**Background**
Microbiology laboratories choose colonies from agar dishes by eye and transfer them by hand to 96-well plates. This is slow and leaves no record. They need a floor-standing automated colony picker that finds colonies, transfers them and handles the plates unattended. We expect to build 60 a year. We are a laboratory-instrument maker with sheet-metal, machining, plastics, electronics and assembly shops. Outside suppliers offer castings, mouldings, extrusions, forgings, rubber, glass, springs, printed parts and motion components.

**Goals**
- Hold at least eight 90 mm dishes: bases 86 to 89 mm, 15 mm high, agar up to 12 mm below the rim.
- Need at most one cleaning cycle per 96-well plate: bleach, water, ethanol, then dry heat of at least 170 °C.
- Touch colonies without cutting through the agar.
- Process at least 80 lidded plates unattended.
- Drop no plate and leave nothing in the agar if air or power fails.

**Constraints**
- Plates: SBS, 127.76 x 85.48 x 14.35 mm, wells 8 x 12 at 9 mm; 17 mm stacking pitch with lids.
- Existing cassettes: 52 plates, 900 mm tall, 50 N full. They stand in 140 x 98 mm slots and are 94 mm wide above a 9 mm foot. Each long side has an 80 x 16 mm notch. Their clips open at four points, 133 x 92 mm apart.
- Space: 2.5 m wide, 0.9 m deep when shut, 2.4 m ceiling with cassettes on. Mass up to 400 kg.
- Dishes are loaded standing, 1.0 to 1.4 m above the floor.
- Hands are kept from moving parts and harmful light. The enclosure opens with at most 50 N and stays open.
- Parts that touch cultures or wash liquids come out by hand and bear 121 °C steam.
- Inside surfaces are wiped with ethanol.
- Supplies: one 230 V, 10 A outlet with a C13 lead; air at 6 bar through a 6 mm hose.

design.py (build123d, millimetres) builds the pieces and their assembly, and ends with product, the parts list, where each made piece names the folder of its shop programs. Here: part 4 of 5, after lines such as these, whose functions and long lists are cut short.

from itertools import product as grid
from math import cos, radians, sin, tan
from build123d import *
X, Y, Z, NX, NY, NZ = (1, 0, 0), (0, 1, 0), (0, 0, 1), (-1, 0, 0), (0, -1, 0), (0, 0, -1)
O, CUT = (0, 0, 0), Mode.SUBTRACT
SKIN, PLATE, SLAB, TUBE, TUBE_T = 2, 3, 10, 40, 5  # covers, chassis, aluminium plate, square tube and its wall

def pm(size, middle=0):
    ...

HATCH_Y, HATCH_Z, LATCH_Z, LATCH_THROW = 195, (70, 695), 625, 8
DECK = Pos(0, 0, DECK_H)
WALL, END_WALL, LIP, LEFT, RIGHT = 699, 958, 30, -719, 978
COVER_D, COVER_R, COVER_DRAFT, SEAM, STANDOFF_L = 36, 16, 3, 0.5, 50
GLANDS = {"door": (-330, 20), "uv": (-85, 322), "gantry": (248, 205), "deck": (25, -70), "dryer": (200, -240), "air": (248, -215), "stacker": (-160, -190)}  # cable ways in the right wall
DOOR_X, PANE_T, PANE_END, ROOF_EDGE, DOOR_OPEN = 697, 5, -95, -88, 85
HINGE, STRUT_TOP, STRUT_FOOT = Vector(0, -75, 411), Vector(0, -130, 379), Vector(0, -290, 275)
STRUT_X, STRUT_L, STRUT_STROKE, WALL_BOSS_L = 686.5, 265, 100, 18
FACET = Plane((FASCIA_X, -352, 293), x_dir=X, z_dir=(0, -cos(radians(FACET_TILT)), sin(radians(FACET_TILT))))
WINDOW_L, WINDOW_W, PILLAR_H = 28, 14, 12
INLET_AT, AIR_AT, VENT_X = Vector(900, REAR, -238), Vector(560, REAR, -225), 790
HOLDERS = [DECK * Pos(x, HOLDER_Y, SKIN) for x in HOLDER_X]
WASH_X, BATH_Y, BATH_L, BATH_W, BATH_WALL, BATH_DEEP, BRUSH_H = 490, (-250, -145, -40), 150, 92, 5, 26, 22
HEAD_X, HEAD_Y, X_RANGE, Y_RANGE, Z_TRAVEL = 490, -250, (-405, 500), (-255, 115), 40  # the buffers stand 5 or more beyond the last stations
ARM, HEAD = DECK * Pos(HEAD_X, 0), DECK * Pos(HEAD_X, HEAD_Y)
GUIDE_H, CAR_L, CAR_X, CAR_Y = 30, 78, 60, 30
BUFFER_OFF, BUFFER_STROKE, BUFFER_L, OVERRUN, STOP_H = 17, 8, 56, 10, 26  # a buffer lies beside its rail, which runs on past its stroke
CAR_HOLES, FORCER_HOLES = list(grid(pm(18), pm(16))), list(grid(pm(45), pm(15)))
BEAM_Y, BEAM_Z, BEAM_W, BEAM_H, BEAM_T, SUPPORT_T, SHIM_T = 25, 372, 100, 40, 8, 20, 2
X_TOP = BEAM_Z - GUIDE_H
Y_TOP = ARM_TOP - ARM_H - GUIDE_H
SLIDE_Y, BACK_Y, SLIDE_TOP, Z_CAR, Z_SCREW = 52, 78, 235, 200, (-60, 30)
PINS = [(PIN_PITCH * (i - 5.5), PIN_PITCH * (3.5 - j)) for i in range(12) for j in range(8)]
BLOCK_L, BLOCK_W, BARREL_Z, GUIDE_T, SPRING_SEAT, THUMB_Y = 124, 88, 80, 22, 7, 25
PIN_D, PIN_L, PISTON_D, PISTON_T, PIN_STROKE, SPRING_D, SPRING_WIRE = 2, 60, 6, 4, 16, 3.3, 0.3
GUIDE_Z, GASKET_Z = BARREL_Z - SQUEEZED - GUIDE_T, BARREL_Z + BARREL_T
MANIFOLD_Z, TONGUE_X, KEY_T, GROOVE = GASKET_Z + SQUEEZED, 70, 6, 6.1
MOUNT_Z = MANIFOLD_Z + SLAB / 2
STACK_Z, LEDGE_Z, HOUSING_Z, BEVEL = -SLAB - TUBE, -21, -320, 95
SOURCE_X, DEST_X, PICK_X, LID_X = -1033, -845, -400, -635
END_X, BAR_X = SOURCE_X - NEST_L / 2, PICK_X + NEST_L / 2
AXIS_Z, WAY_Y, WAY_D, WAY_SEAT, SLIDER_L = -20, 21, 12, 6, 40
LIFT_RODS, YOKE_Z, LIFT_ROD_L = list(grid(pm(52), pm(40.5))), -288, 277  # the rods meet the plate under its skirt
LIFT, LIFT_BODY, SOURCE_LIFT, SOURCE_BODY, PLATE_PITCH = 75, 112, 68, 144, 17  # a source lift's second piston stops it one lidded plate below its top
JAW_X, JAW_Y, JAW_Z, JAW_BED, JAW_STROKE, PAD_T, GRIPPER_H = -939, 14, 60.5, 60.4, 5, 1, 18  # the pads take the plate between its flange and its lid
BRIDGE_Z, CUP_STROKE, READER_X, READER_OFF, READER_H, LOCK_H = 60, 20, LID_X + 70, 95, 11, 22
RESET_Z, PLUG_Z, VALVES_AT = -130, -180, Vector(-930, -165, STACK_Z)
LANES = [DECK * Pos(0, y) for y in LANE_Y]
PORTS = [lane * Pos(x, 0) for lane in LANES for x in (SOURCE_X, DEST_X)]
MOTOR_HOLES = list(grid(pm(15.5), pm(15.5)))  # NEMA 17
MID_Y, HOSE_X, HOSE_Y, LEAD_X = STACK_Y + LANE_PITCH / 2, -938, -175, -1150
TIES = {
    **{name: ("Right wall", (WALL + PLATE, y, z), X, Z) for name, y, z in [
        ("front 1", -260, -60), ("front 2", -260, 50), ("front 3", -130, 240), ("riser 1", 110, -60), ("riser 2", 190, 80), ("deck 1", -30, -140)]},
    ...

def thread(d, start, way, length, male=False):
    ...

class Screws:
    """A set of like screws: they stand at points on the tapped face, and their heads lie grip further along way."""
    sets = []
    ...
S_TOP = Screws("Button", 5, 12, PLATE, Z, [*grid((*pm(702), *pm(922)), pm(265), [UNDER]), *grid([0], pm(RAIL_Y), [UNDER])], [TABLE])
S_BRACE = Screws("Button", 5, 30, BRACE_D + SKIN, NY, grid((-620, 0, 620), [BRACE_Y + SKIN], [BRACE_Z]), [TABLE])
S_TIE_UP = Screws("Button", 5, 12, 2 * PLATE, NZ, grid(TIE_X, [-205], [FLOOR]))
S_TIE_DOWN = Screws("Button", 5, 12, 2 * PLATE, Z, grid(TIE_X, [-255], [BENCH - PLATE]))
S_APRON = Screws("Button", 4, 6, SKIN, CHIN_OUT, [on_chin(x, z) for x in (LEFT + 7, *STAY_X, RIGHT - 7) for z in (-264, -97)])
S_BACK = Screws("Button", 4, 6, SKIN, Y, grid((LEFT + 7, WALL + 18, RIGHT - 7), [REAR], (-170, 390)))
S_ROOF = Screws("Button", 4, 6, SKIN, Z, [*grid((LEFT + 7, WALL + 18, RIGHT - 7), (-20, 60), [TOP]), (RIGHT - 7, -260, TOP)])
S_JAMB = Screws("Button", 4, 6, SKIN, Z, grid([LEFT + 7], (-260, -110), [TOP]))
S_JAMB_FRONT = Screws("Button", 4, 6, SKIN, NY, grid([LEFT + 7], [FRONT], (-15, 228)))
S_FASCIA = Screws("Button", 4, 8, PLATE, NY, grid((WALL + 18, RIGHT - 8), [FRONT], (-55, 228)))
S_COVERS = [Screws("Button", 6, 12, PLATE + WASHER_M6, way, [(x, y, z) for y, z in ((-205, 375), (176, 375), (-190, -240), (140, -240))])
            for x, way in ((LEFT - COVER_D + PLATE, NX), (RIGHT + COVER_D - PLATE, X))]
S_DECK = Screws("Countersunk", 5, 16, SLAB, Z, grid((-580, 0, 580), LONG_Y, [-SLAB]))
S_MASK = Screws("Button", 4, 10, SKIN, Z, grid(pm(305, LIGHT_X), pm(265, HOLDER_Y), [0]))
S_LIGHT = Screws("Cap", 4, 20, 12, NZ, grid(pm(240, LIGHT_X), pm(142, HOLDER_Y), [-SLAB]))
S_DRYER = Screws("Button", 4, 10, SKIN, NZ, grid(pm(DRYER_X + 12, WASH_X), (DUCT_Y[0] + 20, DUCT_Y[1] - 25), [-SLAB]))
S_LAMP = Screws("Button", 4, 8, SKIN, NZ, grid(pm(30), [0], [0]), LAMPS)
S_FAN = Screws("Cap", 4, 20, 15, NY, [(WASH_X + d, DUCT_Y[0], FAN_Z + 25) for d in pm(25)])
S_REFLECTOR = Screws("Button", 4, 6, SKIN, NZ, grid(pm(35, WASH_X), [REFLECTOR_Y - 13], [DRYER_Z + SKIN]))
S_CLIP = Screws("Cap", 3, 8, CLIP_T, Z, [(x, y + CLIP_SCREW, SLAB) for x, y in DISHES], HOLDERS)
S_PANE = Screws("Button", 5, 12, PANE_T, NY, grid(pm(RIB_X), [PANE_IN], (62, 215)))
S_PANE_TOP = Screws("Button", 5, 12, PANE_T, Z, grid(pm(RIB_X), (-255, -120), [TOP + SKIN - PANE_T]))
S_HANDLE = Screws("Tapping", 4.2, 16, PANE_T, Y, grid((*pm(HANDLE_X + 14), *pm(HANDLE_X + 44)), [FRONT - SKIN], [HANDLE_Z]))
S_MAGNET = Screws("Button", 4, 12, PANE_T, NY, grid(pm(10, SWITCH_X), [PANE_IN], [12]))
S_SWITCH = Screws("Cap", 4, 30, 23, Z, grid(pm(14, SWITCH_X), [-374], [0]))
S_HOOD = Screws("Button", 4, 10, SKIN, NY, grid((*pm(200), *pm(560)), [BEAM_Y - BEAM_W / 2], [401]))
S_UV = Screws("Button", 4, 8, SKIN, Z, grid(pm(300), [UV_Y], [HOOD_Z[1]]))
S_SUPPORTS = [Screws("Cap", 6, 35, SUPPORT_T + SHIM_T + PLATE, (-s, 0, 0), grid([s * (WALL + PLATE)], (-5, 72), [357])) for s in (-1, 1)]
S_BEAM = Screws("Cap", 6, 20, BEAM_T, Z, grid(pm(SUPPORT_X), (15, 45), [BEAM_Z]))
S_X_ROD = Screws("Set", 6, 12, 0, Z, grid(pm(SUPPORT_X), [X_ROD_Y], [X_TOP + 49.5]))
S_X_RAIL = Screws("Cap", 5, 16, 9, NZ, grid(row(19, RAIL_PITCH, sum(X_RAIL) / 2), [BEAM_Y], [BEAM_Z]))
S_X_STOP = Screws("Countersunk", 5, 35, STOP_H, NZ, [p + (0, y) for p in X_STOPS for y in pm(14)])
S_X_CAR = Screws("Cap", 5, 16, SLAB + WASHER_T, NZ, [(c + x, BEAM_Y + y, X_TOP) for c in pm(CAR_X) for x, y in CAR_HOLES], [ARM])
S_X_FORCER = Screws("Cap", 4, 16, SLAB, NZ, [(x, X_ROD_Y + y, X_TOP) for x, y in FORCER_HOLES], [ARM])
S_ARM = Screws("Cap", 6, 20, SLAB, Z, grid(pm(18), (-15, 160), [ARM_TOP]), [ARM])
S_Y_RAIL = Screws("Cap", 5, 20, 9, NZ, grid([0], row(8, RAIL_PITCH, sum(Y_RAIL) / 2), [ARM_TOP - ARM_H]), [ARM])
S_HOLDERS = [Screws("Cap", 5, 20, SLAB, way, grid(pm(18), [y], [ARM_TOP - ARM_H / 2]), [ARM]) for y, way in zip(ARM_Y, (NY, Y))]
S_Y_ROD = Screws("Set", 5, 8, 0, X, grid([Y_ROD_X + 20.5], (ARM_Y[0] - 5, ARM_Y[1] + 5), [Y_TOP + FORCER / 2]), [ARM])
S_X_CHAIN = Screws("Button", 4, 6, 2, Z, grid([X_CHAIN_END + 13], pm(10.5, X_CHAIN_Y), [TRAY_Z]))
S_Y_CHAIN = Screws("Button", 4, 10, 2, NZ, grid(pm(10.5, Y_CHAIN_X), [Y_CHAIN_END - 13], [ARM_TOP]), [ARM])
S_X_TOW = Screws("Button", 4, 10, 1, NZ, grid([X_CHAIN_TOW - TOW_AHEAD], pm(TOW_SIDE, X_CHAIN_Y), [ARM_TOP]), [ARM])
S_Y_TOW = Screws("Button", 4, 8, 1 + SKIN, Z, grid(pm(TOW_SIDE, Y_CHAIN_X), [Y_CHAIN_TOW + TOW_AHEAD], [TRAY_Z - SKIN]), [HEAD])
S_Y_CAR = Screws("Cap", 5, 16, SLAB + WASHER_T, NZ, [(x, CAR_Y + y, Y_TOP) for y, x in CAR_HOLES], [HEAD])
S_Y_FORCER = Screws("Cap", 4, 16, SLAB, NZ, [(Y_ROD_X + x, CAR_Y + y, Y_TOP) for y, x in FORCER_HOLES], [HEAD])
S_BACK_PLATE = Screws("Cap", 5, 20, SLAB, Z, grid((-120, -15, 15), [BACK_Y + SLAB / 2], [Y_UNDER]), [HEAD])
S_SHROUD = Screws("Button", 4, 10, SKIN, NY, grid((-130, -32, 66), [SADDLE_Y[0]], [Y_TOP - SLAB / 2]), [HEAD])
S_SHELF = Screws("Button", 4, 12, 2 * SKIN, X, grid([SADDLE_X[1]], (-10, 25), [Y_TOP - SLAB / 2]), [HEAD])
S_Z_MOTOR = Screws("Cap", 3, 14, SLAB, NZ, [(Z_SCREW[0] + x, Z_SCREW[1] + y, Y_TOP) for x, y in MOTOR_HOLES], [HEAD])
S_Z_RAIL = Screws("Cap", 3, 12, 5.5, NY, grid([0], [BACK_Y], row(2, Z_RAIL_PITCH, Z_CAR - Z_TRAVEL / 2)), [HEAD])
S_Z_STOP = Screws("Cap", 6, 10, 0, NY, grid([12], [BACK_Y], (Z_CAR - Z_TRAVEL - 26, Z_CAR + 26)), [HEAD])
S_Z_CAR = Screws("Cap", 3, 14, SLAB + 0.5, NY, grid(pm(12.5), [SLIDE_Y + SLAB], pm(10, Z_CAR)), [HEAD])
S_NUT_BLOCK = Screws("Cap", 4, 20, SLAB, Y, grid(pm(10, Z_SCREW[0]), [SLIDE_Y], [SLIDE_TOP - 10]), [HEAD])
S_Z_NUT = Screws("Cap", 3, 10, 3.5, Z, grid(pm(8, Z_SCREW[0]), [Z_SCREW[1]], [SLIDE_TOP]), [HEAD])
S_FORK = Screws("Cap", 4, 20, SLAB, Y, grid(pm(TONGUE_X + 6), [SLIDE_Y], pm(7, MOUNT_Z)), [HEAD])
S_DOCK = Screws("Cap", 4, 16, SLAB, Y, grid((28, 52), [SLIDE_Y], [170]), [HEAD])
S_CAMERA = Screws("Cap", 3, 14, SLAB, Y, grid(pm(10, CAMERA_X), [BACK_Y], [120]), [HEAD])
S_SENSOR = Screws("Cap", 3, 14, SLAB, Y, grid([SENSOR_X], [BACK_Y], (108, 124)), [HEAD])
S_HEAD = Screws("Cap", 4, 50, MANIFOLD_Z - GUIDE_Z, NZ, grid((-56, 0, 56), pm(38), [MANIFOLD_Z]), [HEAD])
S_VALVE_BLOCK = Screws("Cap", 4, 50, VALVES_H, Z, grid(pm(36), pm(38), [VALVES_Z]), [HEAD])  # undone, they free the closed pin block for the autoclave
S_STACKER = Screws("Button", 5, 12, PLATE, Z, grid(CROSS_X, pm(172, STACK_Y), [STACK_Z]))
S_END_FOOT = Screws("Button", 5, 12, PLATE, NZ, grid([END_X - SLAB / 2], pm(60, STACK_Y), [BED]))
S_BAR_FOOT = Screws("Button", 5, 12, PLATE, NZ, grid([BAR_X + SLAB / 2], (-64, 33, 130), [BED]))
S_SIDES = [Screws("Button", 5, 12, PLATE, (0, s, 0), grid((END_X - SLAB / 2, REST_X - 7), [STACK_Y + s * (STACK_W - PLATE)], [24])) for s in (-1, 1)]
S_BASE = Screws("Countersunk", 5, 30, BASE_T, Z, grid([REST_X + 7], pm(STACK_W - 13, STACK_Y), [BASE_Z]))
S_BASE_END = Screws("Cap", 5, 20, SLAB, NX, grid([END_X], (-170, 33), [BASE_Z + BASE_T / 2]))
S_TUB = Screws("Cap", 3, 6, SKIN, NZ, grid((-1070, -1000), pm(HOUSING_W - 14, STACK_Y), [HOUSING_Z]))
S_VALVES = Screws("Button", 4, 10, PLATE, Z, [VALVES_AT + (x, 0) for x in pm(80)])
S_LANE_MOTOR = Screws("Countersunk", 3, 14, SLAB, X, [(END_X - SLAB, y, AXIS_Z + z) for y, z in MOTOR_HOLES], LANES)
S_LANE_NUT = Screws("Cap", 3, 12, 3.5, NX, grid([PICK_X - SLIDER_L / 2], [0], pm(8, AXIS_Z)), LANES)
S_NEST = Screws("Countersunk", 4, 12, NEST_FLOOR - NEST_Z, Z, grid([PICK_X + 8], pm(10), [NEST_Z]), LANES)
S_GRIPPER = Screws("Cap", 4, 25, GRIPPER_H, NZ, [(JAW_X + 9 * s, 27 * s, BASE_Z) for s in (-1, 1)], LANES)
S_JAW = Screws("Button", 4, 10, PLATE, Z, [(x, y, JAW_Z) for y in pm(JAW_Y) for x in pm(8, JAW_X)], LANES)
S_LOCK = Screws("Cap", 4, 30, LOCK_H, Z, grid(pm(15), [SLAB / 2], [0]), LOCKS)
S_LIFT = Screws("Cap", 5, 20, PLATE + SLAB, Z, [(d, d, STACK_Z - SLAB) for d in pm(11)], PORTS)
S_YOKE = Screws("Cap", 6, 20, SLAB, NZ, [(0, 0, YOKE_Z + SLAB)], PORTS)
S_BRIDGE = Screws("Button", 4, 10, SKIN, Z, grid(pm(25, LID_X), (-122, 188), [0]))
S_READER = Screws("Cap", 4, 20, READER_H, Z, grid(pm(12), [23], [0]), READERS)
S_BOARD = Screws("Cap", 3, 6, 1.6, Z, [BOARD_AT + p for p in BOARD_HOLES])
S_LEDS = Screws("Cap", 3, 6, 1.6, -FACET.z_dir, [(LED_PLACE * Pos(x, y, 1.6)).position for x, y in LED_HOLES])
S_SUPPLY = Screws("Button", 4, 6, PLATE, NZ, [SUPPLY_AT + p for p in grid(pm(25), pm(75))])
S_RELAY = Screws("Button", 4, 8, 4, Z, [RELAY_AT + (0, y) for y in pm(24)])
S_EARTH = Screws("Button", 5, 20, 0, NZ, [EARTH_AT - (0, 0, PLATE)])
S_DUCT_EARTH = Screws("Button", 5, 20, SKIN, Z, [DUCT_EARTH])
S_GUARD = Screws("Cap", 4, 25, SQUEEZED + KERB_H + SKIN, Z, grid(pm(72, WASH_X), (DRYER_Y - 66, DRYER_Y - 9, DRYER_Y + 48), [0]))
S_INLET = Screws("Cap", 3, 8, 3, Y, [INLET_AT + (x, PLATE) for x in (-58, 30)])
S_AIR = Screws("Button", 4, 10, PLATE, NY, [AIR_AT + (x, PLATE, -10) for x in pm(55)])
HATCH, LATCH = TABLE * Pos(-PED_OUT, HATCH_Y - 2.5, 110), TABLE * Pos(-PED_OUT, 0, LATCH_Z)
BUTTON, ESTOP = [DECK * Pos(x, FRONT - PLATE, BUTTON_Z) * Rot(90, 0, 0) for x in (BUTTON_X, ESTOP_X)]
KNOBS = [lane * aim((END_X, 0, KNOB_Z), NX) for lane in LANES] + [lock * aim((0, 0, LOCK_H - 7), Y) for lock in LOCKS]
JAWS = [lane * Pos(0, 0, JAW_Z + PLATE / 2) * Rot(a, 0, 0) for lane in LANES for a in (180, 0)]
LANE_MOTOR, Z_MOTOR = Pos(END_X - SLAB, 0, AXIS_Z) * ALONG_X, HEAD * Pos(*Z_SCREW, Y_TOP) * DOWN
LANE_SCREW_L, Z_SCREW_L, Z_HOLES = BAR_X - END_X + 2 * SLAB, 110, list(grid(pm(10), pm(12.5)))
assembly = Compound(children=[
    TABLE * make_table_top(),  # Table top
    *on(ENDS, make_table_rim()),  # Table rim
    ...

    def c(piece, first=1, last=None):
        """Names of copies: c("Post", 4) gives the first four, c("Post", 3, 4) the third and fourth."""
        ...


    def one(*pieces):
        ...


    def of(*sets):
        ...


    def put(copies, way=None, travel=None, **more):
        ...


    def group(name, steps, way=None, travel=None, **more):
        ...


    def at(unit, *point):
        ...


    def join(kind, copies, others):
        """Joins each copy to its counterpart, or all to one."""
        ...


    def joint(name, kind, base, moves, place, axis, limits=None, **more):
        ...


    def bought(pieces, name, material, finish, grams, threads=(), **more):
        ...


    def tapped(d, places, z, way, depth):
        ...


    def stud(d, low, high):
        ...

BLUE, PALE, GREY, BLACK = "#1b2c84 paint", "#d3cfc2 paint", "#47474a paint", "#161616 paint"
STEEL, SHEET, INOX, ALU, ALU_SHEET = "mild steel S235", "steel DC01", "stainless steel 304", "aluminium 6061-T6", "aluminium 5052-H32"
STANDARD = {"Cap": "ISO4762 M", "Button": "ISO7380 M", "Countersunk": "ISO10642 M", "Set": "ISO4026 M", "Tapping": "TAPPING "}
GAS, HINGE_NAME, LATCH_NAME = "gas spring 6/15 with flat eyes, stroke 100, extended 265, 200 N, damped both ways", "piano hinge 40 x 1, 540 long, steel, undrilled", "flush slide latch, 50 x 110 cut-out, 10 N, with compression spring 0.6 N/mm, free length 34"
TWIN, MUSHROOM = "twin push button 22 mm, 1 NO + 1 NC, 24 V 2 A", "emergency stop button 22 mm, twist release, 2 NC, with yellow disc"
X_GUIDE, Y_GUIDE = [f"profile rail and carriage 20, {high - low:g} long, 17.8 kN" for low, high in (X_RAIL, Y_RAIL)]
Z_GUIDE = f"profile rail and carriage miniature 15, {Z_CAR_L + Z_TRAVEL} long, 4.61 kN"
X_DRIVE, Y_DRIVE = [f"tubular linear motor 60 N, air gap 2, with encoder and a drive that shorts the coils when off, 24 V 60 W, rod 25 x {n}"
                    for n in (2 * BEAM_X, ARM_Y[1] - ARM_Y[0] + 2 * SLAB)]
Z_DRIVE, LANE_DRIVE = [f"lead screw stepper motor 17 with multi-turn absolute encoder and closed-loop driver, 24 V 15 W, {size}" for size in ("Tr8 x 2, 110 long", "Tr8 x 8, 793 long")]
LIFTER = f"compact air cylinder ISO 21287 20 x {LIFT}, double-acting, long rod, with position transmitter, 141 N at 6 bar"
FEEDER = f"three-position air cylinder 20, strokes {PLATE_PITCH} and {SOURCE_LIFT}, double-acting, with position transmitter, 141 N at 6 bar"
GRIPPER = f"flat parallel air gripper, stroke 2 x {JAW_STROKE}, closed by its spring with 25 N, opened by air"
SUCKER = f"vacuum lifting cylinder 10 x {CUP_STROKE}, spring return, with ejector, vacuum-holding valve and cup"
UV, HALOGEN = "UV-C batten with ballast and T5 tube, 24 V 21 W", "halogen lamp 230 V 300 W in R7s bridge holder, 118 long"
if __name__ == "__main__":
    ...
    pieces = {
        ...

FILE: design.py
        **{s.piece: {"bought": f"{STANDARD[s.kind]}{s.d}x{s.length}", "finish": "stainless steel"} for s in Screws.sets},
        "Lock nut": {"bought": "ISO4032 M12"}, "Nut M5": {"bought": "ISO4032 M5"}, "Nut M4": {"bought": "ISO4032 M4"}, "Washer M3": {"bought": "ISO7089 M3"}, "Washer M6": {"bought": "ISO7089 M6"},
        "Locating pin": {"bought": "ISO2338 8x16"}, "Head dowel": {"bought": "ISO2338 4x30"}, "Release pin": {"bought": "ISO2338 3x12"},
        "Door bumper": {"bought": "FOOT 10x3", "finish": "grey rubber"},
        **bought("Fixed hinge leaf, Moving hinge leaf", HINGE_NAME, STEEL, BLACK, 110),
        **bought("Latch case, Latch bolt", LATCH_NAME, "PA6", "black plastic", 25), **bought("Latch spring", LATCH_NAME, INOX, "stainless steel", 0.6),
        **bought("Computer", "small form factor computer with RS-485 and powered Ethernet ports", "steel", "black plastic", 5000),
        **bought("Levelling foot", "levelling foot M12 x 53, base 44, 450 kg", "steel", "blackened steel", 110, stud(12, 13, 66)),
        **bought("Cover standoff", "hexagon standoff M6 x 50, male-female", "steel", "zinc steel", 30, [*stud(6, -6, 0), thread(6, (0, 0, STANDOFF_L), NZ, 13)]),

        **bought("Board standoff", "hexagon standoff M3 x 12, male-female", "brass", "nickel", 2, [*stud(3, -5, 0), thread(3, (0, 0, PILLAR_H), NZ, 7)]),
        **bought("Bonded standoff", "bonding standoff M3 x 12, base 14", "brass", "nickel", 4, [thread(3, O, NZ, PILLAR_H)]),
        **bought("Grommet", "rubber grommet, hole 30, bore 24, panel 3", "rubber", "black rubber", 4),
        **bought("Twin button", TWIN, "PA6", "#b5b8ba plastic", 40, stud(22, -14, 0)),
        **bought("Start key", TWIN, "PA6", "#1f8a4c plastic", 2), **bought("Stop key", TWIN, "PA6", "#c8261e plastic", 2),
        **bought("Emergency stop", MUSHROOM, "PA6", "#e0b010 plastic", 45, stud(22, -14, 0)), **bought("Emergency stop head", MUSHROOM, "PA6", "#d0181e plastic", 14),
        **bought("Switch nut", "panel nut M22 x 1.5", "PA6", "grey plastic", 3, [thread(22, O, Z, 5)]),
        **bought("Panel nut", "panel nut M16 x 1", "brass", "nickel", 3, [thread(16, O, Z, 3)]),
        **bought("UV batten", UV, "aluminium", "aluminium", 250, tapped(4, grid(pm(300), [0]), 0, Z, 8)), **bought("UV tube", UV, "quartz glass", "clear", 80),
        **bought("Halogen holder", HALOGEN, "steatite", "white", 45, S_LAMP.threads()), **bought("Halogen lamp", HALOGEN, "quartz glass", "clear", 9),
        **bought("Hinge bush", "wrapped bush 8 x 10 x 10", "bronze", "bronze", 2), **bought("Lane bush", "sintered bush 6 x 10 x 10", "sintered bronze", "bronze", 4),
        **bought("Hinge pin", "shoulder screw 8 x 12, M6", "alloy steel 12.9", "blackened steel", 11, stud(6, -9.5, 0)),
        **bought("Strut pin", "shoulder screw 6 x 16, M5", "alloy steel 12.9", "blackened steel", 7, stud(5, -9.5, 0)),
        **bought("Lock washer", "serrated lock washer DIN 6798 A, M5", "spring steel", "zinc steel", 0.3),
        **bought("Strut spacer", "spacer sleeve 6.1 x 10 x 9", "PA6", "black plastic", 1),
        **bought("Gas spring tube", GAS, STEEL, "black paint", 72), **bought("Gas spring rod", GAS, "steel C35", "chrome", 36),
        **bought("Door magnet", "coded magnet actuator 42 x 23 x 13", "PA6", "black plastic", 25, S_MAGNET.threads()),
        **bought("Door switch", "coded magnetic safety switch, two contacts, 24 V 0.4 A", "PA6", "black plastic", 30),
        **bought("Light panel", "LED back light 570 x 300, white, 24 V 10 W", "aluminium", "white plastic", 1600),
        **bought("Agar dish", "Petri dish 90 with agar", "PS", "#c9a466 plastic", 35, prop=True),
        **bought("Microplate", "SBS microplate, 96 wells", "PS", "white plastic", 50, prop=True),
        **bought("Brush", "nylon brush mat 139 x 81 x 22", "PA6", "white plastic", 90),
        **bought("Holder knob", "knurled thumb screw DIN 464 M4 x 8", INOX, "stainless steel", 8, stud(4, -8, 0)),
        **bought("Shim", "shim washers 6.4 x 18, stacked to 2", INOX, "stainless steel", 3),
        **bought("Dryer fan", "fan 60 x 60 x 15, metal frame, 24 V 2 W", "aluminium", "black paint", 60),
        **bought("Thermal cut-out", "bimetal thermal cut-out 100 C, manual reset, 250 V 10 A, M4 stud", "steatite", "white", 8, stud(4, 0, 6)),
        **bought("X rail", X_GUIDE, "bearing steel", "ground steel", 2430), **bought("Y rail", Y_GUIDE, "bearing steel", "ground steel", 970),
        **bought("X carriage", X_GUIDE, "bearing steel", "ground steel", 300, tapped(5, CAR_HOLES, GUIDE_H, NZ, 8)),
        **bought("Y carriage", Y_GUIDE, "bearing steel", "ground steel", 300, tapped(5, CAR_HOLES, GUIDE_H, NZ, 8)),
        **bought("Z rail", Z_GUIDE, "bearing steel", "ground steel", 85), **bought("Z carriage", Z_GUIDE, "bearing steel", "ground steel", 59, tapped(3, Z_HOLES, 16, NZ, 5)),
        **bought("X magnet rod", X_DRIVE, "stainless steel", "stainless steel", 4900), **bought("X motor", X_DRIVE, "aluminium", "black paint", 800, tapped(4, FORCER_HOLES, 0, Z, 8)),
        **bought("Y magnet rod", Y_DRIVE, "stainless steel", "stainless steel", 1800), **bought("Y motor", Y_DRIVE, "aluminium", "black paint", 800, tapped(4, FORCER_HOLES, 0, Z, 8)),
        **bought("Buffer", "hydraulic shock absorber M10 x 1, stroke 8, 10 J", "steel", "blackened steel", 25, stud(10, BUFFER_STROKE, BUFFER_L)),
        **bought("Buffer nut", "thin lock nut M10 x 1", "steel", "blackened steel", 2, [thread(10, O, Z, 3)]),
        **bought("Chain bracket", "end bracket for drag chain 15 x 30", "steel", "zinc steel", 15),
        **bought("X drag chain", f"drag chain 15 x 30 inside, R 38, travel {X_RANGE[1] - X_RANGE[0] + 2 * OVERRUN}", "PA6-GF30", "black plastic", 200),
        **bought("Y drag chain", f"drag chain 15 x 30 inside, R 38, travel {Y_RANGE[1] - Y_RANGE[0] + 2 * OVERRUN}", "PA6-GF30", "black plastic", 160),
        **bought("Camera", "CCD camera 29 x 29 with C-mount lens, power over Ethernet, 3 W", "aluminium", "black paint", 150, S_CAMERA.threads()),
        **bought("Height sensor", "ultrasonic distance sensor, RS-485, 24 V 1 W", "PBT", "black plastic", 30, S_SENSOR.threads()),
        **bought("Z motor", Z_DRIVE, "steel", "black paint", 300, tapped(3, MOTOR_HOLES, 0, NZ, 5)),
        **bought("Lane motor", LANE_DRIVE, "steel", "black paint", 300, tapped(3, MOTOR_HOLES, 0, NZ, 5)),
        **bought("Z lead screw", Z_DRIVE, INOX, "stainless steel", 80, [{**stud(8, 3, Z_SCREW_L - 14)[0], "pitch": 2}]),
        **bought("Lane lead screw", LANE_DRIVE, INOX, "stainless steel", 300, [{**stud(8, 3, LANE_SCREW_L - 14)[0], "pitch": 2}]),
        **bought("Z nut", "flanged lead screw nut Tr8 x 2", "brass", "brass", 14, [{**thread(8, (0, 0, -11.5), Z, 15), "pitch": 2}]),
        **bought("Lane nut", "flanged lead screw nut Tr8 x 8", "brass", "brass", 14, [{**thread(8, (0, 0, -11.5), Z, 15), "pitch": 2}]),
        **bought("Head dock", "docking connector, one air way and four spring contacts", "PBT", "black plastic", 40, S_DOCK.threads()),
        **bought("Thumbscrew", "knurled thumb screw M6 x 16", INOX, "stainless steel", 28, stud(6, 0, 16)),
        **bought("Locking knob", "tall knurled knob M6 x 13", INOX, "blackened steel", 30, stud(6, 0, SLAB + 3)),
        **bought("Valve block", "block of 96 solenoid valves 3/2 at pitch 9, with port seals, RS-485, 24 V 30 W", "aluminium", "black paint", 800),
        **bought("Reset button", "piezo push button 16 mm, red light, 24 V", INOX, "stainless steel", 15, stud(16, -12, 0)),
        **bought("Hole plug", "ribbed hole plug 16", "LDPE", "dark grey plastic", 1),
        **bought("Guide shaft", "ground stainless shaft 12 h6 x 785", "stainless steel 420", "ground steel", 690),
        **bought("Lift cylinder", LIFTER, "aluminium", "aluminium", 300, S_LIFT.threads((0, 0, STACK_Z - SLAB))),
        **bought("Lift piston", LIFTER, "stainless steel", "stainless steel", 80, S_YOKE.threads((0, 0, YOKE_Z + SLAB))),
        **bought("Source cylinder", FEEDER, "aluminium", "aluminium", 390, S_LIFT.threads((0, 0, STACK_Z - SLAB))),
        **bought("Source piston", FEEDER, "stainless steel", "stainless steel", 80, S_YOKE.threads((0, 0, YOKE_Z + SLAB))),
        **bought("Gripper cylinder", GRIPPER, "aluminium", "aluminium", 110),
        **bought("Gripper piston", GRIPPER, "stainless steel", "stainless steel", 60, tapped(4, grid(pm(8), [0]), JAW_Z, NZ, 9)),
        **bought("Lid lifter", SUCKER, "aluminium", "black paint", 30, stud(16, -14, 0)), **bought("Suction cup", SUCKER, "aluminium", "black rubber", 6),
        **bought("Barcode reader", "barcode scan module, RS-485, 24 V 2 W", "zinc", "black paint", 60),
        **bought("Valve terminal", "valve terminal, 4 solenoid valves 5/3 open centre with throttles, 6 valves 3/2, 4 analogue and 2 switch inputs, RS-485, 24 V 8 W", "aluminium", "aluminium", 700, S_VALVES.threads()),
        **bought("Air unit", "air service unit: shut-off, sub-micron filter, soft-start dump valve 24 V 2 W, regulators 6 and 2 bar with gauges, 200 L/min",
                 "aluminium", "aluminium", 750, S_AIR.threads(AIR_AT)),
        **bought("Mains inlet", "IEC appliance inlet with switch and fuse, C14, 10 A, with built-in C13 outlet behind the fuse", "PA6", "black plastic", 60),
        **bought("Power supply", "fan-cooled power supply 24 V 350 W, 215 x 115 x 30", "aluminium", "aluminium", 760, S_SUPPLY.threads()),
        **bought("Dryer relay", "two-pole power relay 250 V 25 A, contact gap 3, coil 24 V 2 W", "PBT", "black plastic", 90),
    }
    pieces["Dish clip"]["flexible"] = True
    pieces["Lift rod"]["threads"] = stud(6, 0, SLAB + 2)
    pieces["Lift yoke"]["threads"] = tapped(6, LIFT_RODS, 0, Z, SLAB)

    TWO, FOUR = (1, 2), (1, 2, 3, 4)
    CYLINDERS, PISTONS = [[f"{kind} {part}-{i}" for i in TWO for kind in ("Source", "Lift")] for part in ("cylinder", "piston")]
    FIRED, IDLE = list(enumerate(PINS[:8], 1)), (9, len(PINS))
    STRUT_WAY, STRUT_SHUT = (STRUT_TOP - STRUT_FOOT).normalized(), (STRUT_TOP - STRUT_FOOT).length
    bodies = {
        "frame": one("Table top"),
        "door": [*one("Door pane", "Handle bar", "Door magnet"), *of(S_PANE, S_PANE_TOP, S_HANDLE, S_MAGNET),
                 *[copy for piece in ("Door rib", "Hinge bush", "Handle post", "Strut pin", "Strut spacer") for copy in c(piece, 2)]],
        "side door": one("Side door", "Moving hinge leaf", "Latch case", "Latch spring"), "latch": one("Latch bolt"),
        "start": one("Start key"), "stop": one("Stop key"), "emergency": one("Emergency stop head"),
        "arm": [*one("X saddle", "X motor", "Y arm", "Y rail", "Y magnet rod", "Y drag chain", "Chain bracket"), *c("X carriage", 2), *c("Rod holder", 2), *c("Buffer", 3, 4), *c("Buffer nut", 3, 4), *c("Lock washer", 5, 12),
                *of(S_X_CAR, S_X_FORCER, S_ARM, S_Y_RAIL, S_Y_ROD, S_Y_CHAIN, S_X_TOW, *S_HOLDERS)],
        "saddle": [*one("Y saddle", "Y carriage", "Y motor", "Back plate", "Head shroud", "Chain shelf", "Camera", "Height sensor", "Z motor", "Z rail"), *c("Lock washer", 13, 16),
                   "Chain bracket-2", *c("Nut M4", 2), *of(S_Y_TOW, S_Y_CAR, S_Y_FORCER, S_BACK_PLATE, S_SHROUD, S_SHELF, S_Z_MOTOR, S_Z_RAIL, S_Z_STOP, S_CAMERA, S_SENSOR)],
        "z screw": one("Z lead screw"), "thumbscrew": one("Thumbscrew"),
        "slide": [*one("Z slide", "Z carriage", "Z nut", "Nut block", "Head dock", "Head rail", "Keyed rail"), *c("Washer M3", 4), *of(S_Z_CAR, S_NUT_BLOCK, S_Z_NUT, S_FORK, S_DOCK)],
        "head": [*one("Manifold", "Pin guide", "Cylinder block", "Head gasket", "Seat gasket", "Valve block"), *of(S_HEAD, S_VALVE_BLOCK),
                 *c("Head dowel", 2), *c("Pin spring", len(PINS)), *c("Picking pin", *IDLE)],
        **{f"pin {i}": [f"Picking pin-{i}"] for i, _ in FIRED},
        "holder": ["Dish holder-1", *c("Dish clip", 5), *c("Holder knob", 2), *S_CLIP.copies[:5]],
        "dish": ["Agar dish-1"], "bath": one("Wash bath", "Brush"), "plate": ["Microplate-1"],
        **{f"lift {i}": [PISTONS[i - 1], f"Lift yoke-{i}", S_YOKE.copies[i - 1], *c("Lift rod", 4 * i - 3, 4 * i)] for i in FOUR},
        **{f"jaw {i}": [f"Gripper piston-{i}", f"Gripper jaw-{i}", f"Gripper pad-{i}", *S_JAW.copies[2 * i - 2:2 * i]] for i in FOUR},
        **{f"knob {i}": [f"Locking knob-{i}"] for i in FOUR},
    }
    CLEAR_DECK = {"door": DOOR_OPEN, "x": X_RANGE[0] - HEAD_X}
    joints = [
        joint("door", "hinge", "frame", "door", at(DECK, HINGE), NX, [0, DOOR_OPEN]),
        joint("side door", "hinge", "frame", "side door", HATCH.position, NZ, [0, 180], after={"latch": LATCH_THROW}, holds_by="hand"),
        joint("latch", "slide", "side door", "latch", LATCH.position, NZ, [0, LATCH_THROW]),
        joint("start", "slide", "frame", "start", at(BUTTON, 0, 13, 7), Y, [0, 3]),
        joint("stop", "slide", "frame", "stop", at(BUTTON, 0, -13, 7), Y, [0, 3]),
        joint("emergency", "slide", "frame", "emergency", ESTOP.position, Y, [0, 5]),
        joint("x", "slide", "frame", "arm", at(ARM, 0, BEAM_Y, X_TOP), X, [x - HEAD_X for x in X_RANGE]),
        joint("y", "slide", "arm", "saddle", at(HEAD, 0, CAR_Y, Y_TOP), Y, [y - HEAD_Y for y in Y_RANGE]),
        joint("z screw", "hinge", "saddle", "z screw", Z_MOTOR.position, Z, [0, 180 * Z_TRAVEL]),
        joint("z", "slide", "saddle", "slide", at(HEAD, 0, BACK_Y, Z_CAR), NZ, [0, Z_TRAVEL]),
        joint("thumbscrew", "screw", "slide", "thumbscrew", at(HEAD, TONGUE_X, THUMB_Y, MOUNT_Z), X, [0, 13 * 360], pitch=1, comes_out=True),
        joint("head", "slide", "slide", "head", at(HEAD, 0, 0, MOUNT_Z), NY, [0, BLOCK_W + 14], comes_out=True,
              after={"door": DOOR_OPEN, "thumbscrew": 720}, holds_by=one("Thumbscrew", "Manifold")),
        *[joint(f"pin {i}", "slide", "head", f"pin {i}", at(HEAD, x, y, GASKET_Z), NZ, [0, PIN_STROKE]) for i, (x, y) in FIRED],
        joint("holder", "slide", "frame", "holder", HOLDERS[0].position, Z, [0, 3], lifts_off=True,
              after={"door": DOOR_OPEN}),  # the way on its pins; from there it is lifted clear and drawn out through the door
        joint("dish", "slide", "holder", "dish", HOLDERS[0].position, Z, [0, 30], lifts_off=True, comes_out=True, after={"door": DOOR_OPEN}),
        joint("bath", "slide", "frame", "bath", at(DECK, WASH_X, BATH_Y[0]), Z, [0, 45], lifts_off=True, comes_out=True, after=CLEAR_DECK),
        *[joint(f"lift {i}", "slide", "frame", f"lift {i}", at(port, 0, 0, YOKE_Z), Z, [0, stroke], holds_by="load") for i, port, stroke in zip(FOUR, PORTS, (SOURCE_LIFT, LIFT) * 2)],
        *[joint(f"jaw {i}", "slide", "frame", f"jaw {i}", at(jaw, JAW_X, JAW_Y), way, [0, JAW_STROKE]) for i, jaw, way in zip(FOUR, JAWS, (Y, NY) * 2)],
        *[joint(f"knob {i}", "screw", "frame", f"knob {i}", knob.position, way, [-11 * 360, 3 * 360], pitch=1, comes_out=True) for i, knob, way in zip(FOUR, KNOBS, (X, X, Y, NY))],
    ]
    stops = [("side door", 0, "Side door-1", "Door stop-1"), ("door", 0, "Door pane-1", "Door bumper-1"), ("door", DOOR_OPEN, "Door rib-1", "Hinge pin-3"),
             *[("x", X_RANGE[i - 1] - HEAD_X, f"X carriage-{i}", f"Buffer-{i}") for i in TWO],
             *[("y", Y_RANGE[i - 1] - HEAD_Y, "Y carriage-1", f"Buffer-{i + 2}") for i in TWO],
             ("z", Z_TRAVEL, "Z carriage-1", S_Z_STOP.copies[0]), ("z", 0, "Z carriage-1", S_Z_STOP.copies[1]),
             ("head", 0, "Valve block-1", "Head dock-1"), ("pin 1", PIN_STROKE, "Picking pin-1", "Seat gasket-1")]
    couples = [{"follows": "z", "drive": "z screw", "ratio": 2 / 360, "between": one("Z nut", "Z lead screw")}]
    for i, lane, x in zip(TWO, LANES, pm(STRUT_X)):
        bodies |= {f"strut rod {i}": [f"Gas spring rod-{i}"], f"strut tube {i}": [f"Gas spring tube-{i}"],
                   f"lane screw {i}": [f"Lane lead screw-{i}"], f"cup {i}": [f"Suction cup-{i}"],
                   f"shuttle {i}": [f"Slider-{i}", f"Plate nest-{i}", f"Lane nut-{i}", *S_NEST.copies[2 * i - 2:2 * i], *S_LANE_NUT.copies[2 * i - 2:2 * i]]}
        joints += [joint(f"strut swing {i}", "hinge", "frame", f"strut rod {i}", at(DECK, STRUT_FOOT + (x, 0)), X),
                   joint(f"strut {i}", "slide", f"strut rod {i}", f"strut tube {i}", at(DECK, STRUT_TOP + (x, 0)), STRUT_WAY,
                         [STRUT_L - STRUT_STROKE - STRUT_SHUT, STRUT_L - STRUT_SHUT]),
                   joint(f"lane screw {i}", "hinge", "frame", f"lane screw {i}", at(lane, END_X, 0, AXIS_Z), X, [0, 45 * (PICK_X - SOURCE_X)]),
                   joint(f"shuttle {i}", "slide", "frame", f"shuttle {i}", at(lane, PICK_X, 0, AXIS_Z), NX, [0, PICK_X - SOURCE_X]),
                   joint(f"cup {i}", "slide", "frame", f"cup {i}", at(lane, LID_X, 0, BRIDGE_Z), NZ, [0, 12])]
        stops += [(f"shuttle {i}", 0, f"Plate nest-{i}", "Lane end-1"), (f"shuttle {i}", PICK_X - SOURCE_X, f"Plate nest-{i}", "Motor plate-1")]
        couples += [{"follows": f"shuttle {i}", "drive": f"lane screw {i}", "ratio": 8 / 360, "starts": 4, "between": [f"Lane nut-{i}", f"Lane lead screw-{i}"]}]
    joints.append(joint("plate", "slide", "shuttle 1", "plate", at(LANES[0], PICK_X, 0), Z, [0, 30], lifts_off=True, comes_out=True, after={"door": DOOR_OPEN}))

    SHELLS, WALLS = one("Left pedestal", "Right pedestal"), one("Left wall", "Right wall")
    joins = [  # the welds are MIG stitches
        *join("weld", c("Pedestal floor", 3), SHELLS + SHELLS[1:]), *join("weld", c("Pedestal cap", 2), SHELLS),
        *join("weld", c("Post", 4), sorted(SHELLS * 2)), *join("weld", c("Post", 4), sorted(c("Pedestal side", 2) * 2)),
        *[j for side in c("Pedestal side", 2) for j in join("weld", [*c("Top rail", 2), "Knee panel-1", "Brace-1"], side)],
        *join("weld", c("Foot boss", 8), sorted(c("Pedestal floor", 2) * 2) + one("Chassis floor") * 4), *join("weld", c("Table rim", 2), "Table top-1"),
        *join("weld", one("Fixed hinge leaf", "Moving hinge leaf", "Door stop"), one("Left pedestal", "Side door", "Left pedestal")),
        *join("weld", [*WALLS, "End wall-1", "Floor rib-1", "Bay rib-1", *c("Apron stay", 2)], "Chassis floor-1"), *join("weld", c("Hinge plate", 2), WALLS),
        *join("weld", c("Wall boss", 8), c("Hinge plate", 2) * 2 + sorted(WALLS * 2)),
        *[j for side in WALLS for j in join("weld", [*c("Deck bearer", 2), "Chain tray-1", "Floor rib-1"], side)],
        *[j for bearer in c("Deck bearer", 2) for j in join("weld", c("Cross bearer", 2), bearer)], *join("weld", c("Apron stay", 2), "Deck bearer-1"),
        *join("weld", one("Front cheek", "Rear cheek"), "Stacker frame-1"), ["Exhaust chute-1", "Deck bearer-2", "weld"],
        ["Bay rib-1", "Right wall-1", "weld"], ["Bay rib-1", "End wall-1", "weld"],
        *join("glue", ["Indicator panel-1", *c("Indicator window", 7), *c("Bonded standoff", 4)], "Fascia-1"),
        *join("glue", c("Door bumper", 2), "Deck bearer-1"), *join("glue", c("Gripper pad", 4), c("Gripper jaw", 4)),
        *join("glue", c("Handle post", 2), "Handle bar-1"), ["Diffuser-1", "Deck-1", "glue"],  # the diffuser is bedded in silicone, against spills
        *join("press", c("Head dowel", 2), "Pin guide-1"), *join("press", c("Release pin", 8), "Cassette base-1"),
        *join("press", c("Hinge bush", 2), c("Door rib", 2)), *join("press", c("Lane bush", 2), "Lane end-1"), *join("press", c("Locating pin", 4), "Deck-1"),
        *join("snap", c("Hole plug", 4), "Stacker cover-1"), ["Latch case-1", "Side door-1", "snap"],
        *join("rests", ["Dish holder-2", "Wash bath-2", "Wash bath-3", "Brush-1", "Computer-1"],
              ["Light mask-1", "Deck-1", "Deck-1", "Wash bath-1", "Pedestal floor-3"]),
    ]

    def both(piece, first, travel, ways=(X, NX)):
        """Two copies that come from opposite sides."""
        return [put(f"{piece}-{first + i}", way, travel) for i, way in enumerate(ways)]

    def feet(first):
        return [s for i in range(first, first + 4) for s in group(f"foot {i}", [put(f"Levelling foot-{i}"), put(f"Lock nut-{i}", Z, 60)], NZ, 50)]

    def pedestal_steps(i, way):
        return [put(SHELLS[i - 1]), *([put("Pedestal floor-3", Z, 520)] if i == 2 else []),
                *group(f"pedestal floor {i}", [put(f"Pedestal floor-{i}"), put(c("Foot boss", 2 * i - 1, 2 * i), Z, 30)], NZ, 40), put(f"Pedestal cap-{i}", Z, 20),
                put(c("Post", 2 * i - 1, 2 * i), way, 40), put(f"Pedestal side-{i}", way, 40)]

    table = [
        *pedestal_steps(1, X), put("Door stop-1", path=[[30, 0, 0], [0, 60, 0], [-80, 0, 0]]),
        put(one("Fixed hinge leaf", "Moving hinge leaf"), path=[[30, 0, 0], [0, -60, 0], [-80, 0, 0]]), put("Side door-1", NX, 30),
        put("Knee panel-1", X, 50), put([*c("Top rail", 2), "Brace-1"], X, 50), *group("right pedestal", pedestal_steps(2, NX), X, 50),
        put(one("Latch case", "Latch bolt", "Latch spring"), path=[[70, 0, 0], [0, 0, 300]]),
        *group("table top", [put("Table top-1"), put("Table rim-1", NZ, 40), put("Table rim-2", NZ, 40)], Z, 50), S_TOP.step, put("Grommet-10", Z, 10),
        S_BRACE.step, put(c("Nut M5", 10, 12), Y, 15), *feet(1), put("Computer-1", NY, 320)]
    chassis = [
        put("Chassis floor-1"), put(c("Foot boss", 5, 8), NZ, 30), put("Bay rib-1", Z, 100), put([*WALLS, "End wall-1"], Z, 100), put("Floor rib-1", NY, 100),
        *both("Hinge plate", 1, 30), *both("Wall boss", 1, 30), *both("Wall boss", 3, 30),
        put(c("Wall boss", 5, 6), NX, 30), put(c("Wall boss", 7, 8), X, 30),
        put("Deck bearer-1", NY, 60), put("Deck bearer-2", Y, 60), put("Exhaust chute-1", Y, 60), put("Chain tray-1", Y, 80), put(c("Cross bearer", 2), NY, 700), put(c("Apron stay", 2), NY, 200),
        *feet(5), put(c("Grommet", 8), X, 10), put(["Grommet-9", "Grommet-15"], Z, 10), *both("Hinge pin", 3, 15)]
    electrics = [
        put("Power supply-1", path=[[0, 0, 100], [0, 400, 0]]), S_SUPPLY.step, put("Dryer relay-1", Z, 750), S_RELAY.step, S_EARTH.step, put("Lock washer-1", Z, 25), put("Nut M5-3", Z, 25),
        put("Mains inlet-1", Y, 40), S_INLET.step, put("Air unit-1", Y, 50), S_AIR.via((0, -30, 0), (0, 0, 90), (0, 200, 0)),
        put(c("Board standoff", 6), Z, 10), put("Control board-1", Z, 750), S_BOARD.step]
    lanes = [
        put("Motor plate-1"), *[put([f"Lane motor-{i}", f"Lane lead screw-{i}"], NX, 820) for i in TWO], S_LANE_MOTOR.step,
        put(c("Guide shaft", 4), X, 20), put(c("Lane nut", 2), X, 130), put(c("Slider", 2), X, 130), S_LANE_NUT.via((0, 9, 0), (0, 0, 120)), put(c("Plate nest", 2), Z, 20), S_NEST.step,
        *group("lane end", [put("Lane end-1"), put(c("Lane bush", 2), X, 15)], X, 20)]
    stacker = [
        put("Stacker frame-1"), put("Front cheek-1", NY, 30), put("Rear cheek-1", Y, 30), put(c("Grommet", 11, 14), Z, 10), put("Valve terminal-1", NZ, 300), S_VALVES.step,
        put(c("Lift guide", 4), NZ, 300), *[put([*unit], NZ, 300) for unit in zip(CYLINDERS, PISTONS)], S_LIFT.step,
        put(c("Lift yoke", 4), NZ, 100), S_YOKE.step, put(c("Lift rod", 16), Z, 330),
        *group("lanes", lanes, Z, 120), S_END_FOOT.step, S_BAR_FOOT.step,
        *group("base", [put("Cassette base-1"), put(c("Release pin", 8), Z, 30), put(c("Base rest", 2), NZ, 20), S_BASE.step, put(c("Lock block", 2), Z, 10), S_LOCK.step,
                        *[put([f"Gripper cylinder-{i}", *c("Gripper piston", 2 * i - 1, 2 * i)], NZ, 50) for i in TWO], S_GRIPPER.step,
                        *[s for i, way in zip(FOUR, (Y, NY) * 2) for s in group(f"jaw {i}", [put(f"Gripper jaw-{i}"), put(f"Gripper pad-{i}", way, 60)], Z, 40)], S_JAW.step], Z, 60),
        S_BASE_END.step, *[s.step for s in S_SIDES], put(c("Locking knob", 2), NX, 15), *both("Locking knob", 3, 150, (NY, Y))]
    deck = [
        put("Deck-1"), put(c("Locating pin", 4), Z, 20), put("Diffuser-1", Z, 20), put("Light mask-1", Z, 20), S_MASK.step, put("Light panel-1", NZ, 20), S_LIGHT.step,
        *group("dryer", [put("Dryer duct-1"), *[put([f"Halogen holder-{i}", f"Halogen lamp-{i}"], Z, 70) for i in (1, 2, 3)], S_LAMP.step,
                         put("Dryer reflector-1", Z, 80), S_REFLECTOR.step, put("Dryer fan-1", NY, 30), S_FAN.step,
                         put("Thermal cut-out-1", NZ, 10), S_DUCT_EARTH.via((0, 0, 50)), put("Lock washer-3", NZ, 25), put("Nut M5-5", NZ, 25)], NZ, 20),
        S_DRYER.step, *[put(copy, Z, 20) for copy in one("Dryer window", "Dryer gasket", "Dryer kerb", "Dryer guard")], S_GUARD.step, put("Door switch-1", Z, 20), S_SWITCH.step]
    z_axis = [
        put("Back plate-1"), put(one("Z rail", "Z carriage"), NY, 20), *S_Z_RAIL.under(slice(1, 2), one("Z carriage"), [0, 0, -Z_TRAVEL]), S_Z_STOP.step,
        put(one("Camera", "Height sensor"), NY, 20), S_CAMERA.step, S_SENSOR.step,
        *group("z slide", [put("Z slide-1"), put(one("Head rail", "Keyed rail", "Nut block", "Head dock"), NY, 20), S_FORK.step, S_NUT_BLOCK.step, S_DOCK.step,
                           put("Z nut-1", Z, 20), S_Z_NUT.step], NY, 60), put(c("Washer M3", 4), NY, 20), S_Z_CAR.step]
    gantry = [
        put("Beam-1"), put(["X rail-1", *c("X carriage", 2)], NZ, 30), *S_X_RAIL.under(slice(15, 19), c("X carriage", 2), [-300, 0, 0]),
        *[s for i, way in zip(TWO, (NX, X)) for s in group(f"buffer {i}", [put(f"Buffer block-{i}"), put(f"Buffer-{i}", way, 50), put(f"Buffer nut-{i}", way, 20)], NZ, 30)], S_X_STOP.step, put("Beam support-1", NZ, 60),
        put(one("X magnet rod", "X motor"), X, 40), put("Beam support-2", X, 30), S_BEAM.via((0, 0, 40)), S_X_ROD.step,
        *group("arm", [put("Y arm-1"), put(one("Y rail", "Y carriage"), NZ, 30), *S_Y_RAIL.under(slice(2), one("Y carriage"), [0, 150, 0]),
                       put("X saddle-1", Z, 20), S_ARM.step], NZ, 40),
        put(c("Lock washer", 5, 12), NZ, 20), S_X_CAR.step, S_X_FORCER.step, put("Rod holder-2", NZ, 60), S_HOLDERS[1].step, put(one("Y magnet rod", "Y motor"), NY, 520), put("Rod holder-1", NY, 20),
        S_HOLDERS[0].step, S_Y_ROD.step, put("Buffer-3", NY, 70), put("Buffer nut-3", NY, 25),
        *group("saddle", [put("Y saddle-1"), put(one("Z motor", "Z lead screw"), Z, 120), S_Z_MOTOR.step], NZ, 70), put(c("Lock washer", 13, 16), NZ, 20), S_Y_CAR.step, S_Y_FORCER.step,
        *group("z axis", z_axis, NZ, 110), S_BACK_PLATE.via((0, 20, 0), (0, 0, -250)), put("Head shroud-1", NY, 200), S_SHROUD.step, put("Chain shelf-1", X, 60), S_SHELF.step,
        put("Chain bracket-2", X, 60), S_Y_TOW.step, put(c("Nut M4", 2), NZ, 20), put("Y drag chain-1", NY, 350), S_Y_CHAIN.step]
    head = [
        put("Pin guide-1"), put(c("Head dowel", 2), Z, 25), put("Seat gasket-1", Z, 20), put(c("Pin spring", len(PINS)), Z, 20), put("Cylinder block-1", Z, 25), put(c("Picking pin", len(PINS)), Z, 60),
        put("Head gasket-1", Z, 10), put("Manifold-1", Z, 10), S_HEAD.step, put("Valve block-1", Z, 10), S_VALVE_BLOCK.step]
    door = [
        put("Door pane-1"), *[s for i in TWO for s in group(f"rib {i}", [put(f"Door rib-{i}"), put(f"Hinge bush-{i}", X, 15)], (0, 1, -1), 60)], S_PANE.step, S_PANE_TOP.step,
        *group("handle", [put("Handle bar-1"), *both("Handle post", 1, 20, (NX, X))], NY, 20), S_HANDLE.step, put("Door magnet-1", Y, 20), S_MAGNET.step,
        *both("Strut spacer", 1, 30, (NX, X)), *[put([f"Gas spring tube-{i}", f"Gas spring rod-{i}"], way, 30) for i, way in zip(TWO, (NX, X))], *both("Strut pin", 1, 30, (NX, X))]
    fascia = [
        put("Fascia-1"), put("Indicator panel-1", FACET.z_dir, 50), put(c("Indicator window", 7), FACET.z_dir, 50), put(c("Bonded standoff", 4), -FACET.z_dir, 20),
        put("Indicator board-1", -FACET.z_dir, 20), S_LEDS.step, put(one("Twin button", "Start key", "Stop key"), NY, 50),
        put(one("Emergency stop", "Emergency stop head"), NY, 50), put(c("Switch nut", 2), Y, 50)]

    order = [
        *table, *group("chassis", chassis + electrics + [put(c("Tie bracket", 2), NZ, 20), S_TIE_UP.step, put(c("Nut M5", 7, 8), Z, 15)], Z, 50), S_TIE_DOWN.step, put("Nut M5-9", NZ, 50),
        put(c("Cover standoff", 4), NX, 10), put(c("Cover standoff", 5, 8), X, 10), put(c("Door bumper", 2), NY, 10), *both("Nut M5", 1, 10, (NX, X)),
        put("Left cover-1", NX, 50), put(c("Washer M6", 4), NX, 20), S_COVERS[0].step, *group("stacker", stacker, path=[[0, 0, 5], [-480, 0, 0]]), S_STACKER.step,
        *group("deck", deck, path=[[0, 0, 88], [0, -720, 0]]), S_DECK.via((0, 0, 60), (0, -700, 0)),
        *group("bridge", [put("Lid bridge-1"), *[put([f"Lid lifter-{i}", f"Suction cup-{i}"], Z, 50) for i in TWO], put(c("Panel nut", 3, 4), NZ, 40)],
               path=[[20, 0, 40], [0, -650, 0]]), S_BRIDGE.via((0, 0, 450)), put(c("Barcode reader", 2), Z, 450), S_READER.via((0, 0, 450)),
        *group("gantry", gantry, Z, 400), put(c("Shim", 4), Z, 100),
        *[s.via(*moves) | {"put": [copy]} for s in S_SUPPORTS for copy, moves in zip(s.copies, ([(0, -450, 0)], [(0, 12, 0), (0, 0, 100)]))],
        put("X drag chain-1", path=[[-150, 0, 0], [0, 0, 200]]), S_X_CHAIN.via((0, 0, 40), (0, 100, 0)),
        put("Chain bracket-1", path=[[-20, 0, 0], [0, 100, 0]]), S_X_TOW.via((0, 100, 0)), put("Buffer-4", Y, 130), put("Buffer nut-4", Y, 130),
        *group("hood", [put("Lamp hood-1"), put(one("UV batten", "UV tube"), NZ, 50), S_UV.step], Z, 90), S_HOOD.step,
        *group("head", head, NY, 350), put("Thumbscrew-1", X, 20),
        put(c("Wash bath", 3), path=[[0, 0, 31], [0, -420, 0]]), put("Brush-1", path=[[0, 0, 40], [0, -220, 0]]),
        *[s for i in TWO for s in group(f"holder {i}", [put(f"Dish holder-{i}"), put(c("Dish clip", 5 * i - 4, 5 * i) + c("Holder knob", 2 * i - 1, 2 * i), Z, 20),
                                                        put(S_CLIP.copies[5 * i - 5:5 * i], Z, 20)], path=[[0, 0, 15], [0, -550, 0]])],
        put(one("Agar dish", "Microplate"), path=[[0, 0, 25], [0, -560, 0]]),
        *group("door", door, (0, -1, 1), 150), *both("Hinge pin", 1, 25), put(c("Strut spacer", 3, 4), path=[[0, 0, -80], [0, 650, 0]]),
        *[put(f"Strut pin-{i}", path=[[x, 0, 0], [0, 0, -80], [0, 650, 0]]) for i, x in ((3, 30), (4, -30))],
        *group("fascia", fascia, NY, 80), S_FASCIA.step, put("Lock washer-2", Z, 20), put("Nut M5-4", Z, 20), put("Lock washer-4", NZ, 20), put("Nut M5-6", NZ, 20),
        put("Apron-1", NY, 50), S_APRON.step, put("Jamb-1", (0, -1, 1), 40), S_JAMB.step, S_JAMB_FRONT.step,
        *group("stacker cover", [put("Stacker cover-1"), put(c("Reset button", 2) + c("Hole plug", 4), NX, 30), put(c("Panel nut", 2), X, 30)], NX, 450), S_TUB.step,
        put("Roof-1", path=[[0, 4, 0], [0, 0, 30], [0, 600, 0]]), S_ROOF.step, S_BACK.step, put("Right cover-1", X, 50), put(c("Washer M6", 5, 8), X, 20), S_COVERS[1].step]

    def end(copy, by, point, out, pins=None, unit=DECK, **more):
        return {"on": copy, "by": by, "at": at(unit, *point), "out": out, **({"row": pins} if pins else {}), **more}

    def socket(ref, copy="Control board-1"):
        return {"board": copy, "ref": ref}

    def gland(name):
        return [(WALL + x, *GLANDS[name]) for x in (16, -14)]

    def tie(name, bundle):
        piece, place, normal, along = TIES[name]
        unit = ARM if f"{piece}-1" in bodies["arm"] else HEAD if f"{piece}-1" in bodies["saddle"] else DECK
        return {"tie": f"{piece}-1", "at": at(unit, Vector(place) + Vector(normal) * (bundle / 2 + 0.5)), "along": along}

    def fork(point, along, unit=DECK, **more):
        return {"at": at(unit, *point), "along": along, **more}

    def run(*way, **more):
        return {"via": [at(DECK, *p) if isinstance(p, tuple) else p for p in way], **more}

    def harness(name, ends, runs, wires=(), cables=(), ties=None, forks=None, after="@fascia"):
        """ties: the width of the bundle at each."""
        holds = {n: tie(n, bundle) for names, bundle in (ties or {}).items() for n in names.split(", ")} | (forks or {})
        return {"name": name, "after": after, "ends": ends, "holds": holds, "runs": runs, "wires": wires, "cables": cables}

    COLOURS = ("red", "black", "white", "blue", "yellow", "orange", "violet", "grey")
    SHEATH_D = {"2x0.25": 4.2, "3x0.25": 4.3, "4x0.25": 4.6, "4x0.5": 5.7, "8x0.14": 4.9}

    def link(nets, a, first, b, size, amps):
        """Wires from the pins of a, from first on, to those of b."""
        return [[net, f"{a}.{first + i}", f"{b}.{i + 1}", f"{size} {COLOURS[i]}", amps] for i, net in enumerate(nets.split())]

    def cable(nets, a, first, b, size, amps):
        """The same as cores in one sheath."""
        return {"kind": f"{size} cable", "d": SHEATH_D[size], "from": a, "to": b,
                "cores": [[net, str(first + i), str(i + 1), COLOURS[i], amps] for i, net in enumerate(nets.split())]}

    def bus(plus, mm2, amps, *units):
        """24 V and RS-485, looped from unit to unit."""
        cores = [(plus, f"{mm2} mm2 red", amps), ("GND", f"{mm2} mm2 black", amps), ("A", "AWG22 white", 0.05), ("B", "AWG22 blue", 0.05)]
        return [[net, f"{a}.{i}", f"{b}.{i}", f"{size} flex", load] for a, b in zip(units, units[1:]) for i, (net, size, load) in enumerate(cores, 1)]

    def hose(a, b, d=4):
        return {"kind": {4: "PU hose 4x2.5", 6: "PU hose 6x4"}[d], "d": d, "from": a, "to": b}

    def valve_line(name, z, cylinder, *way):
        return harness(name, {"valve": end(VALVES, "fitting", (HOSE_X, VALVES_AT.Y + 25, z), Y), "port": cylinder}, [run("valve", *way, "port")],
                       cables=[hose("valve", "port")], ties={n: 4 for n in way if isinstance(n, str)}, after="@base")

    def lift_lines(name, lifts, side):
        """Each lift reports its height, and frees the shuttle only when it is down. A source lift has a third hose, to its stop piston."""
        lines = {"up": (-160, 165, 250), "down": (-75, 92, 205), "sensor": (-115, 125, 222)}  # height on the cylinder, length from the tie to each lane
        if side < 0:
            lines = {"up": (-192, 195, 275), "down": (-112, 125, 222), "sensor": (-150, 155, 245), "step": (-72, 92, 205)}
        held, ends, runs, cables = f"hose {side + 2}", {}, [], []
        for (lane, i), (k, (line, (z, *lengths))) in grid(enumerate(lifts), enumerate(lines.items())):
            a, b, by = f"valve {line}{i}", f"{line}{i}", "lead" if line == "sensor" else "fitting"
            ends |= {a: end(VALVES, by, (HOSE_X + side * (31 - 11 * lane), VALVES_AT.Y + 25, -51 - 11 * (len(lines) - k)), Y),
                     b: end(CYLINDERS[i - 1], by, (-18 * side, 0, z), (-side, 0, 0), unit=PORTS[i - 1])}
            runs.append(run(a, 53 + 5 * (len(lines) - k), held, lengths[lane], b))
            cables.append({"kind": "3x0.14 sensor cable", "d": 3, "from": a, "to": b, "amps": 0.03} if line == "sensor" else hose(a, b))
        return harness(name, ends, runs, cables=cables, ties={held: 8}, after="@base")

    BUS, VALVES = "pluggable 3.81 4", "Valve terminal-1"
    LIVE, NEUTRAL, EARTH = [f"1 mm2 {colour} silicone" for colour in ("brown", "blue", "green-yellow")]
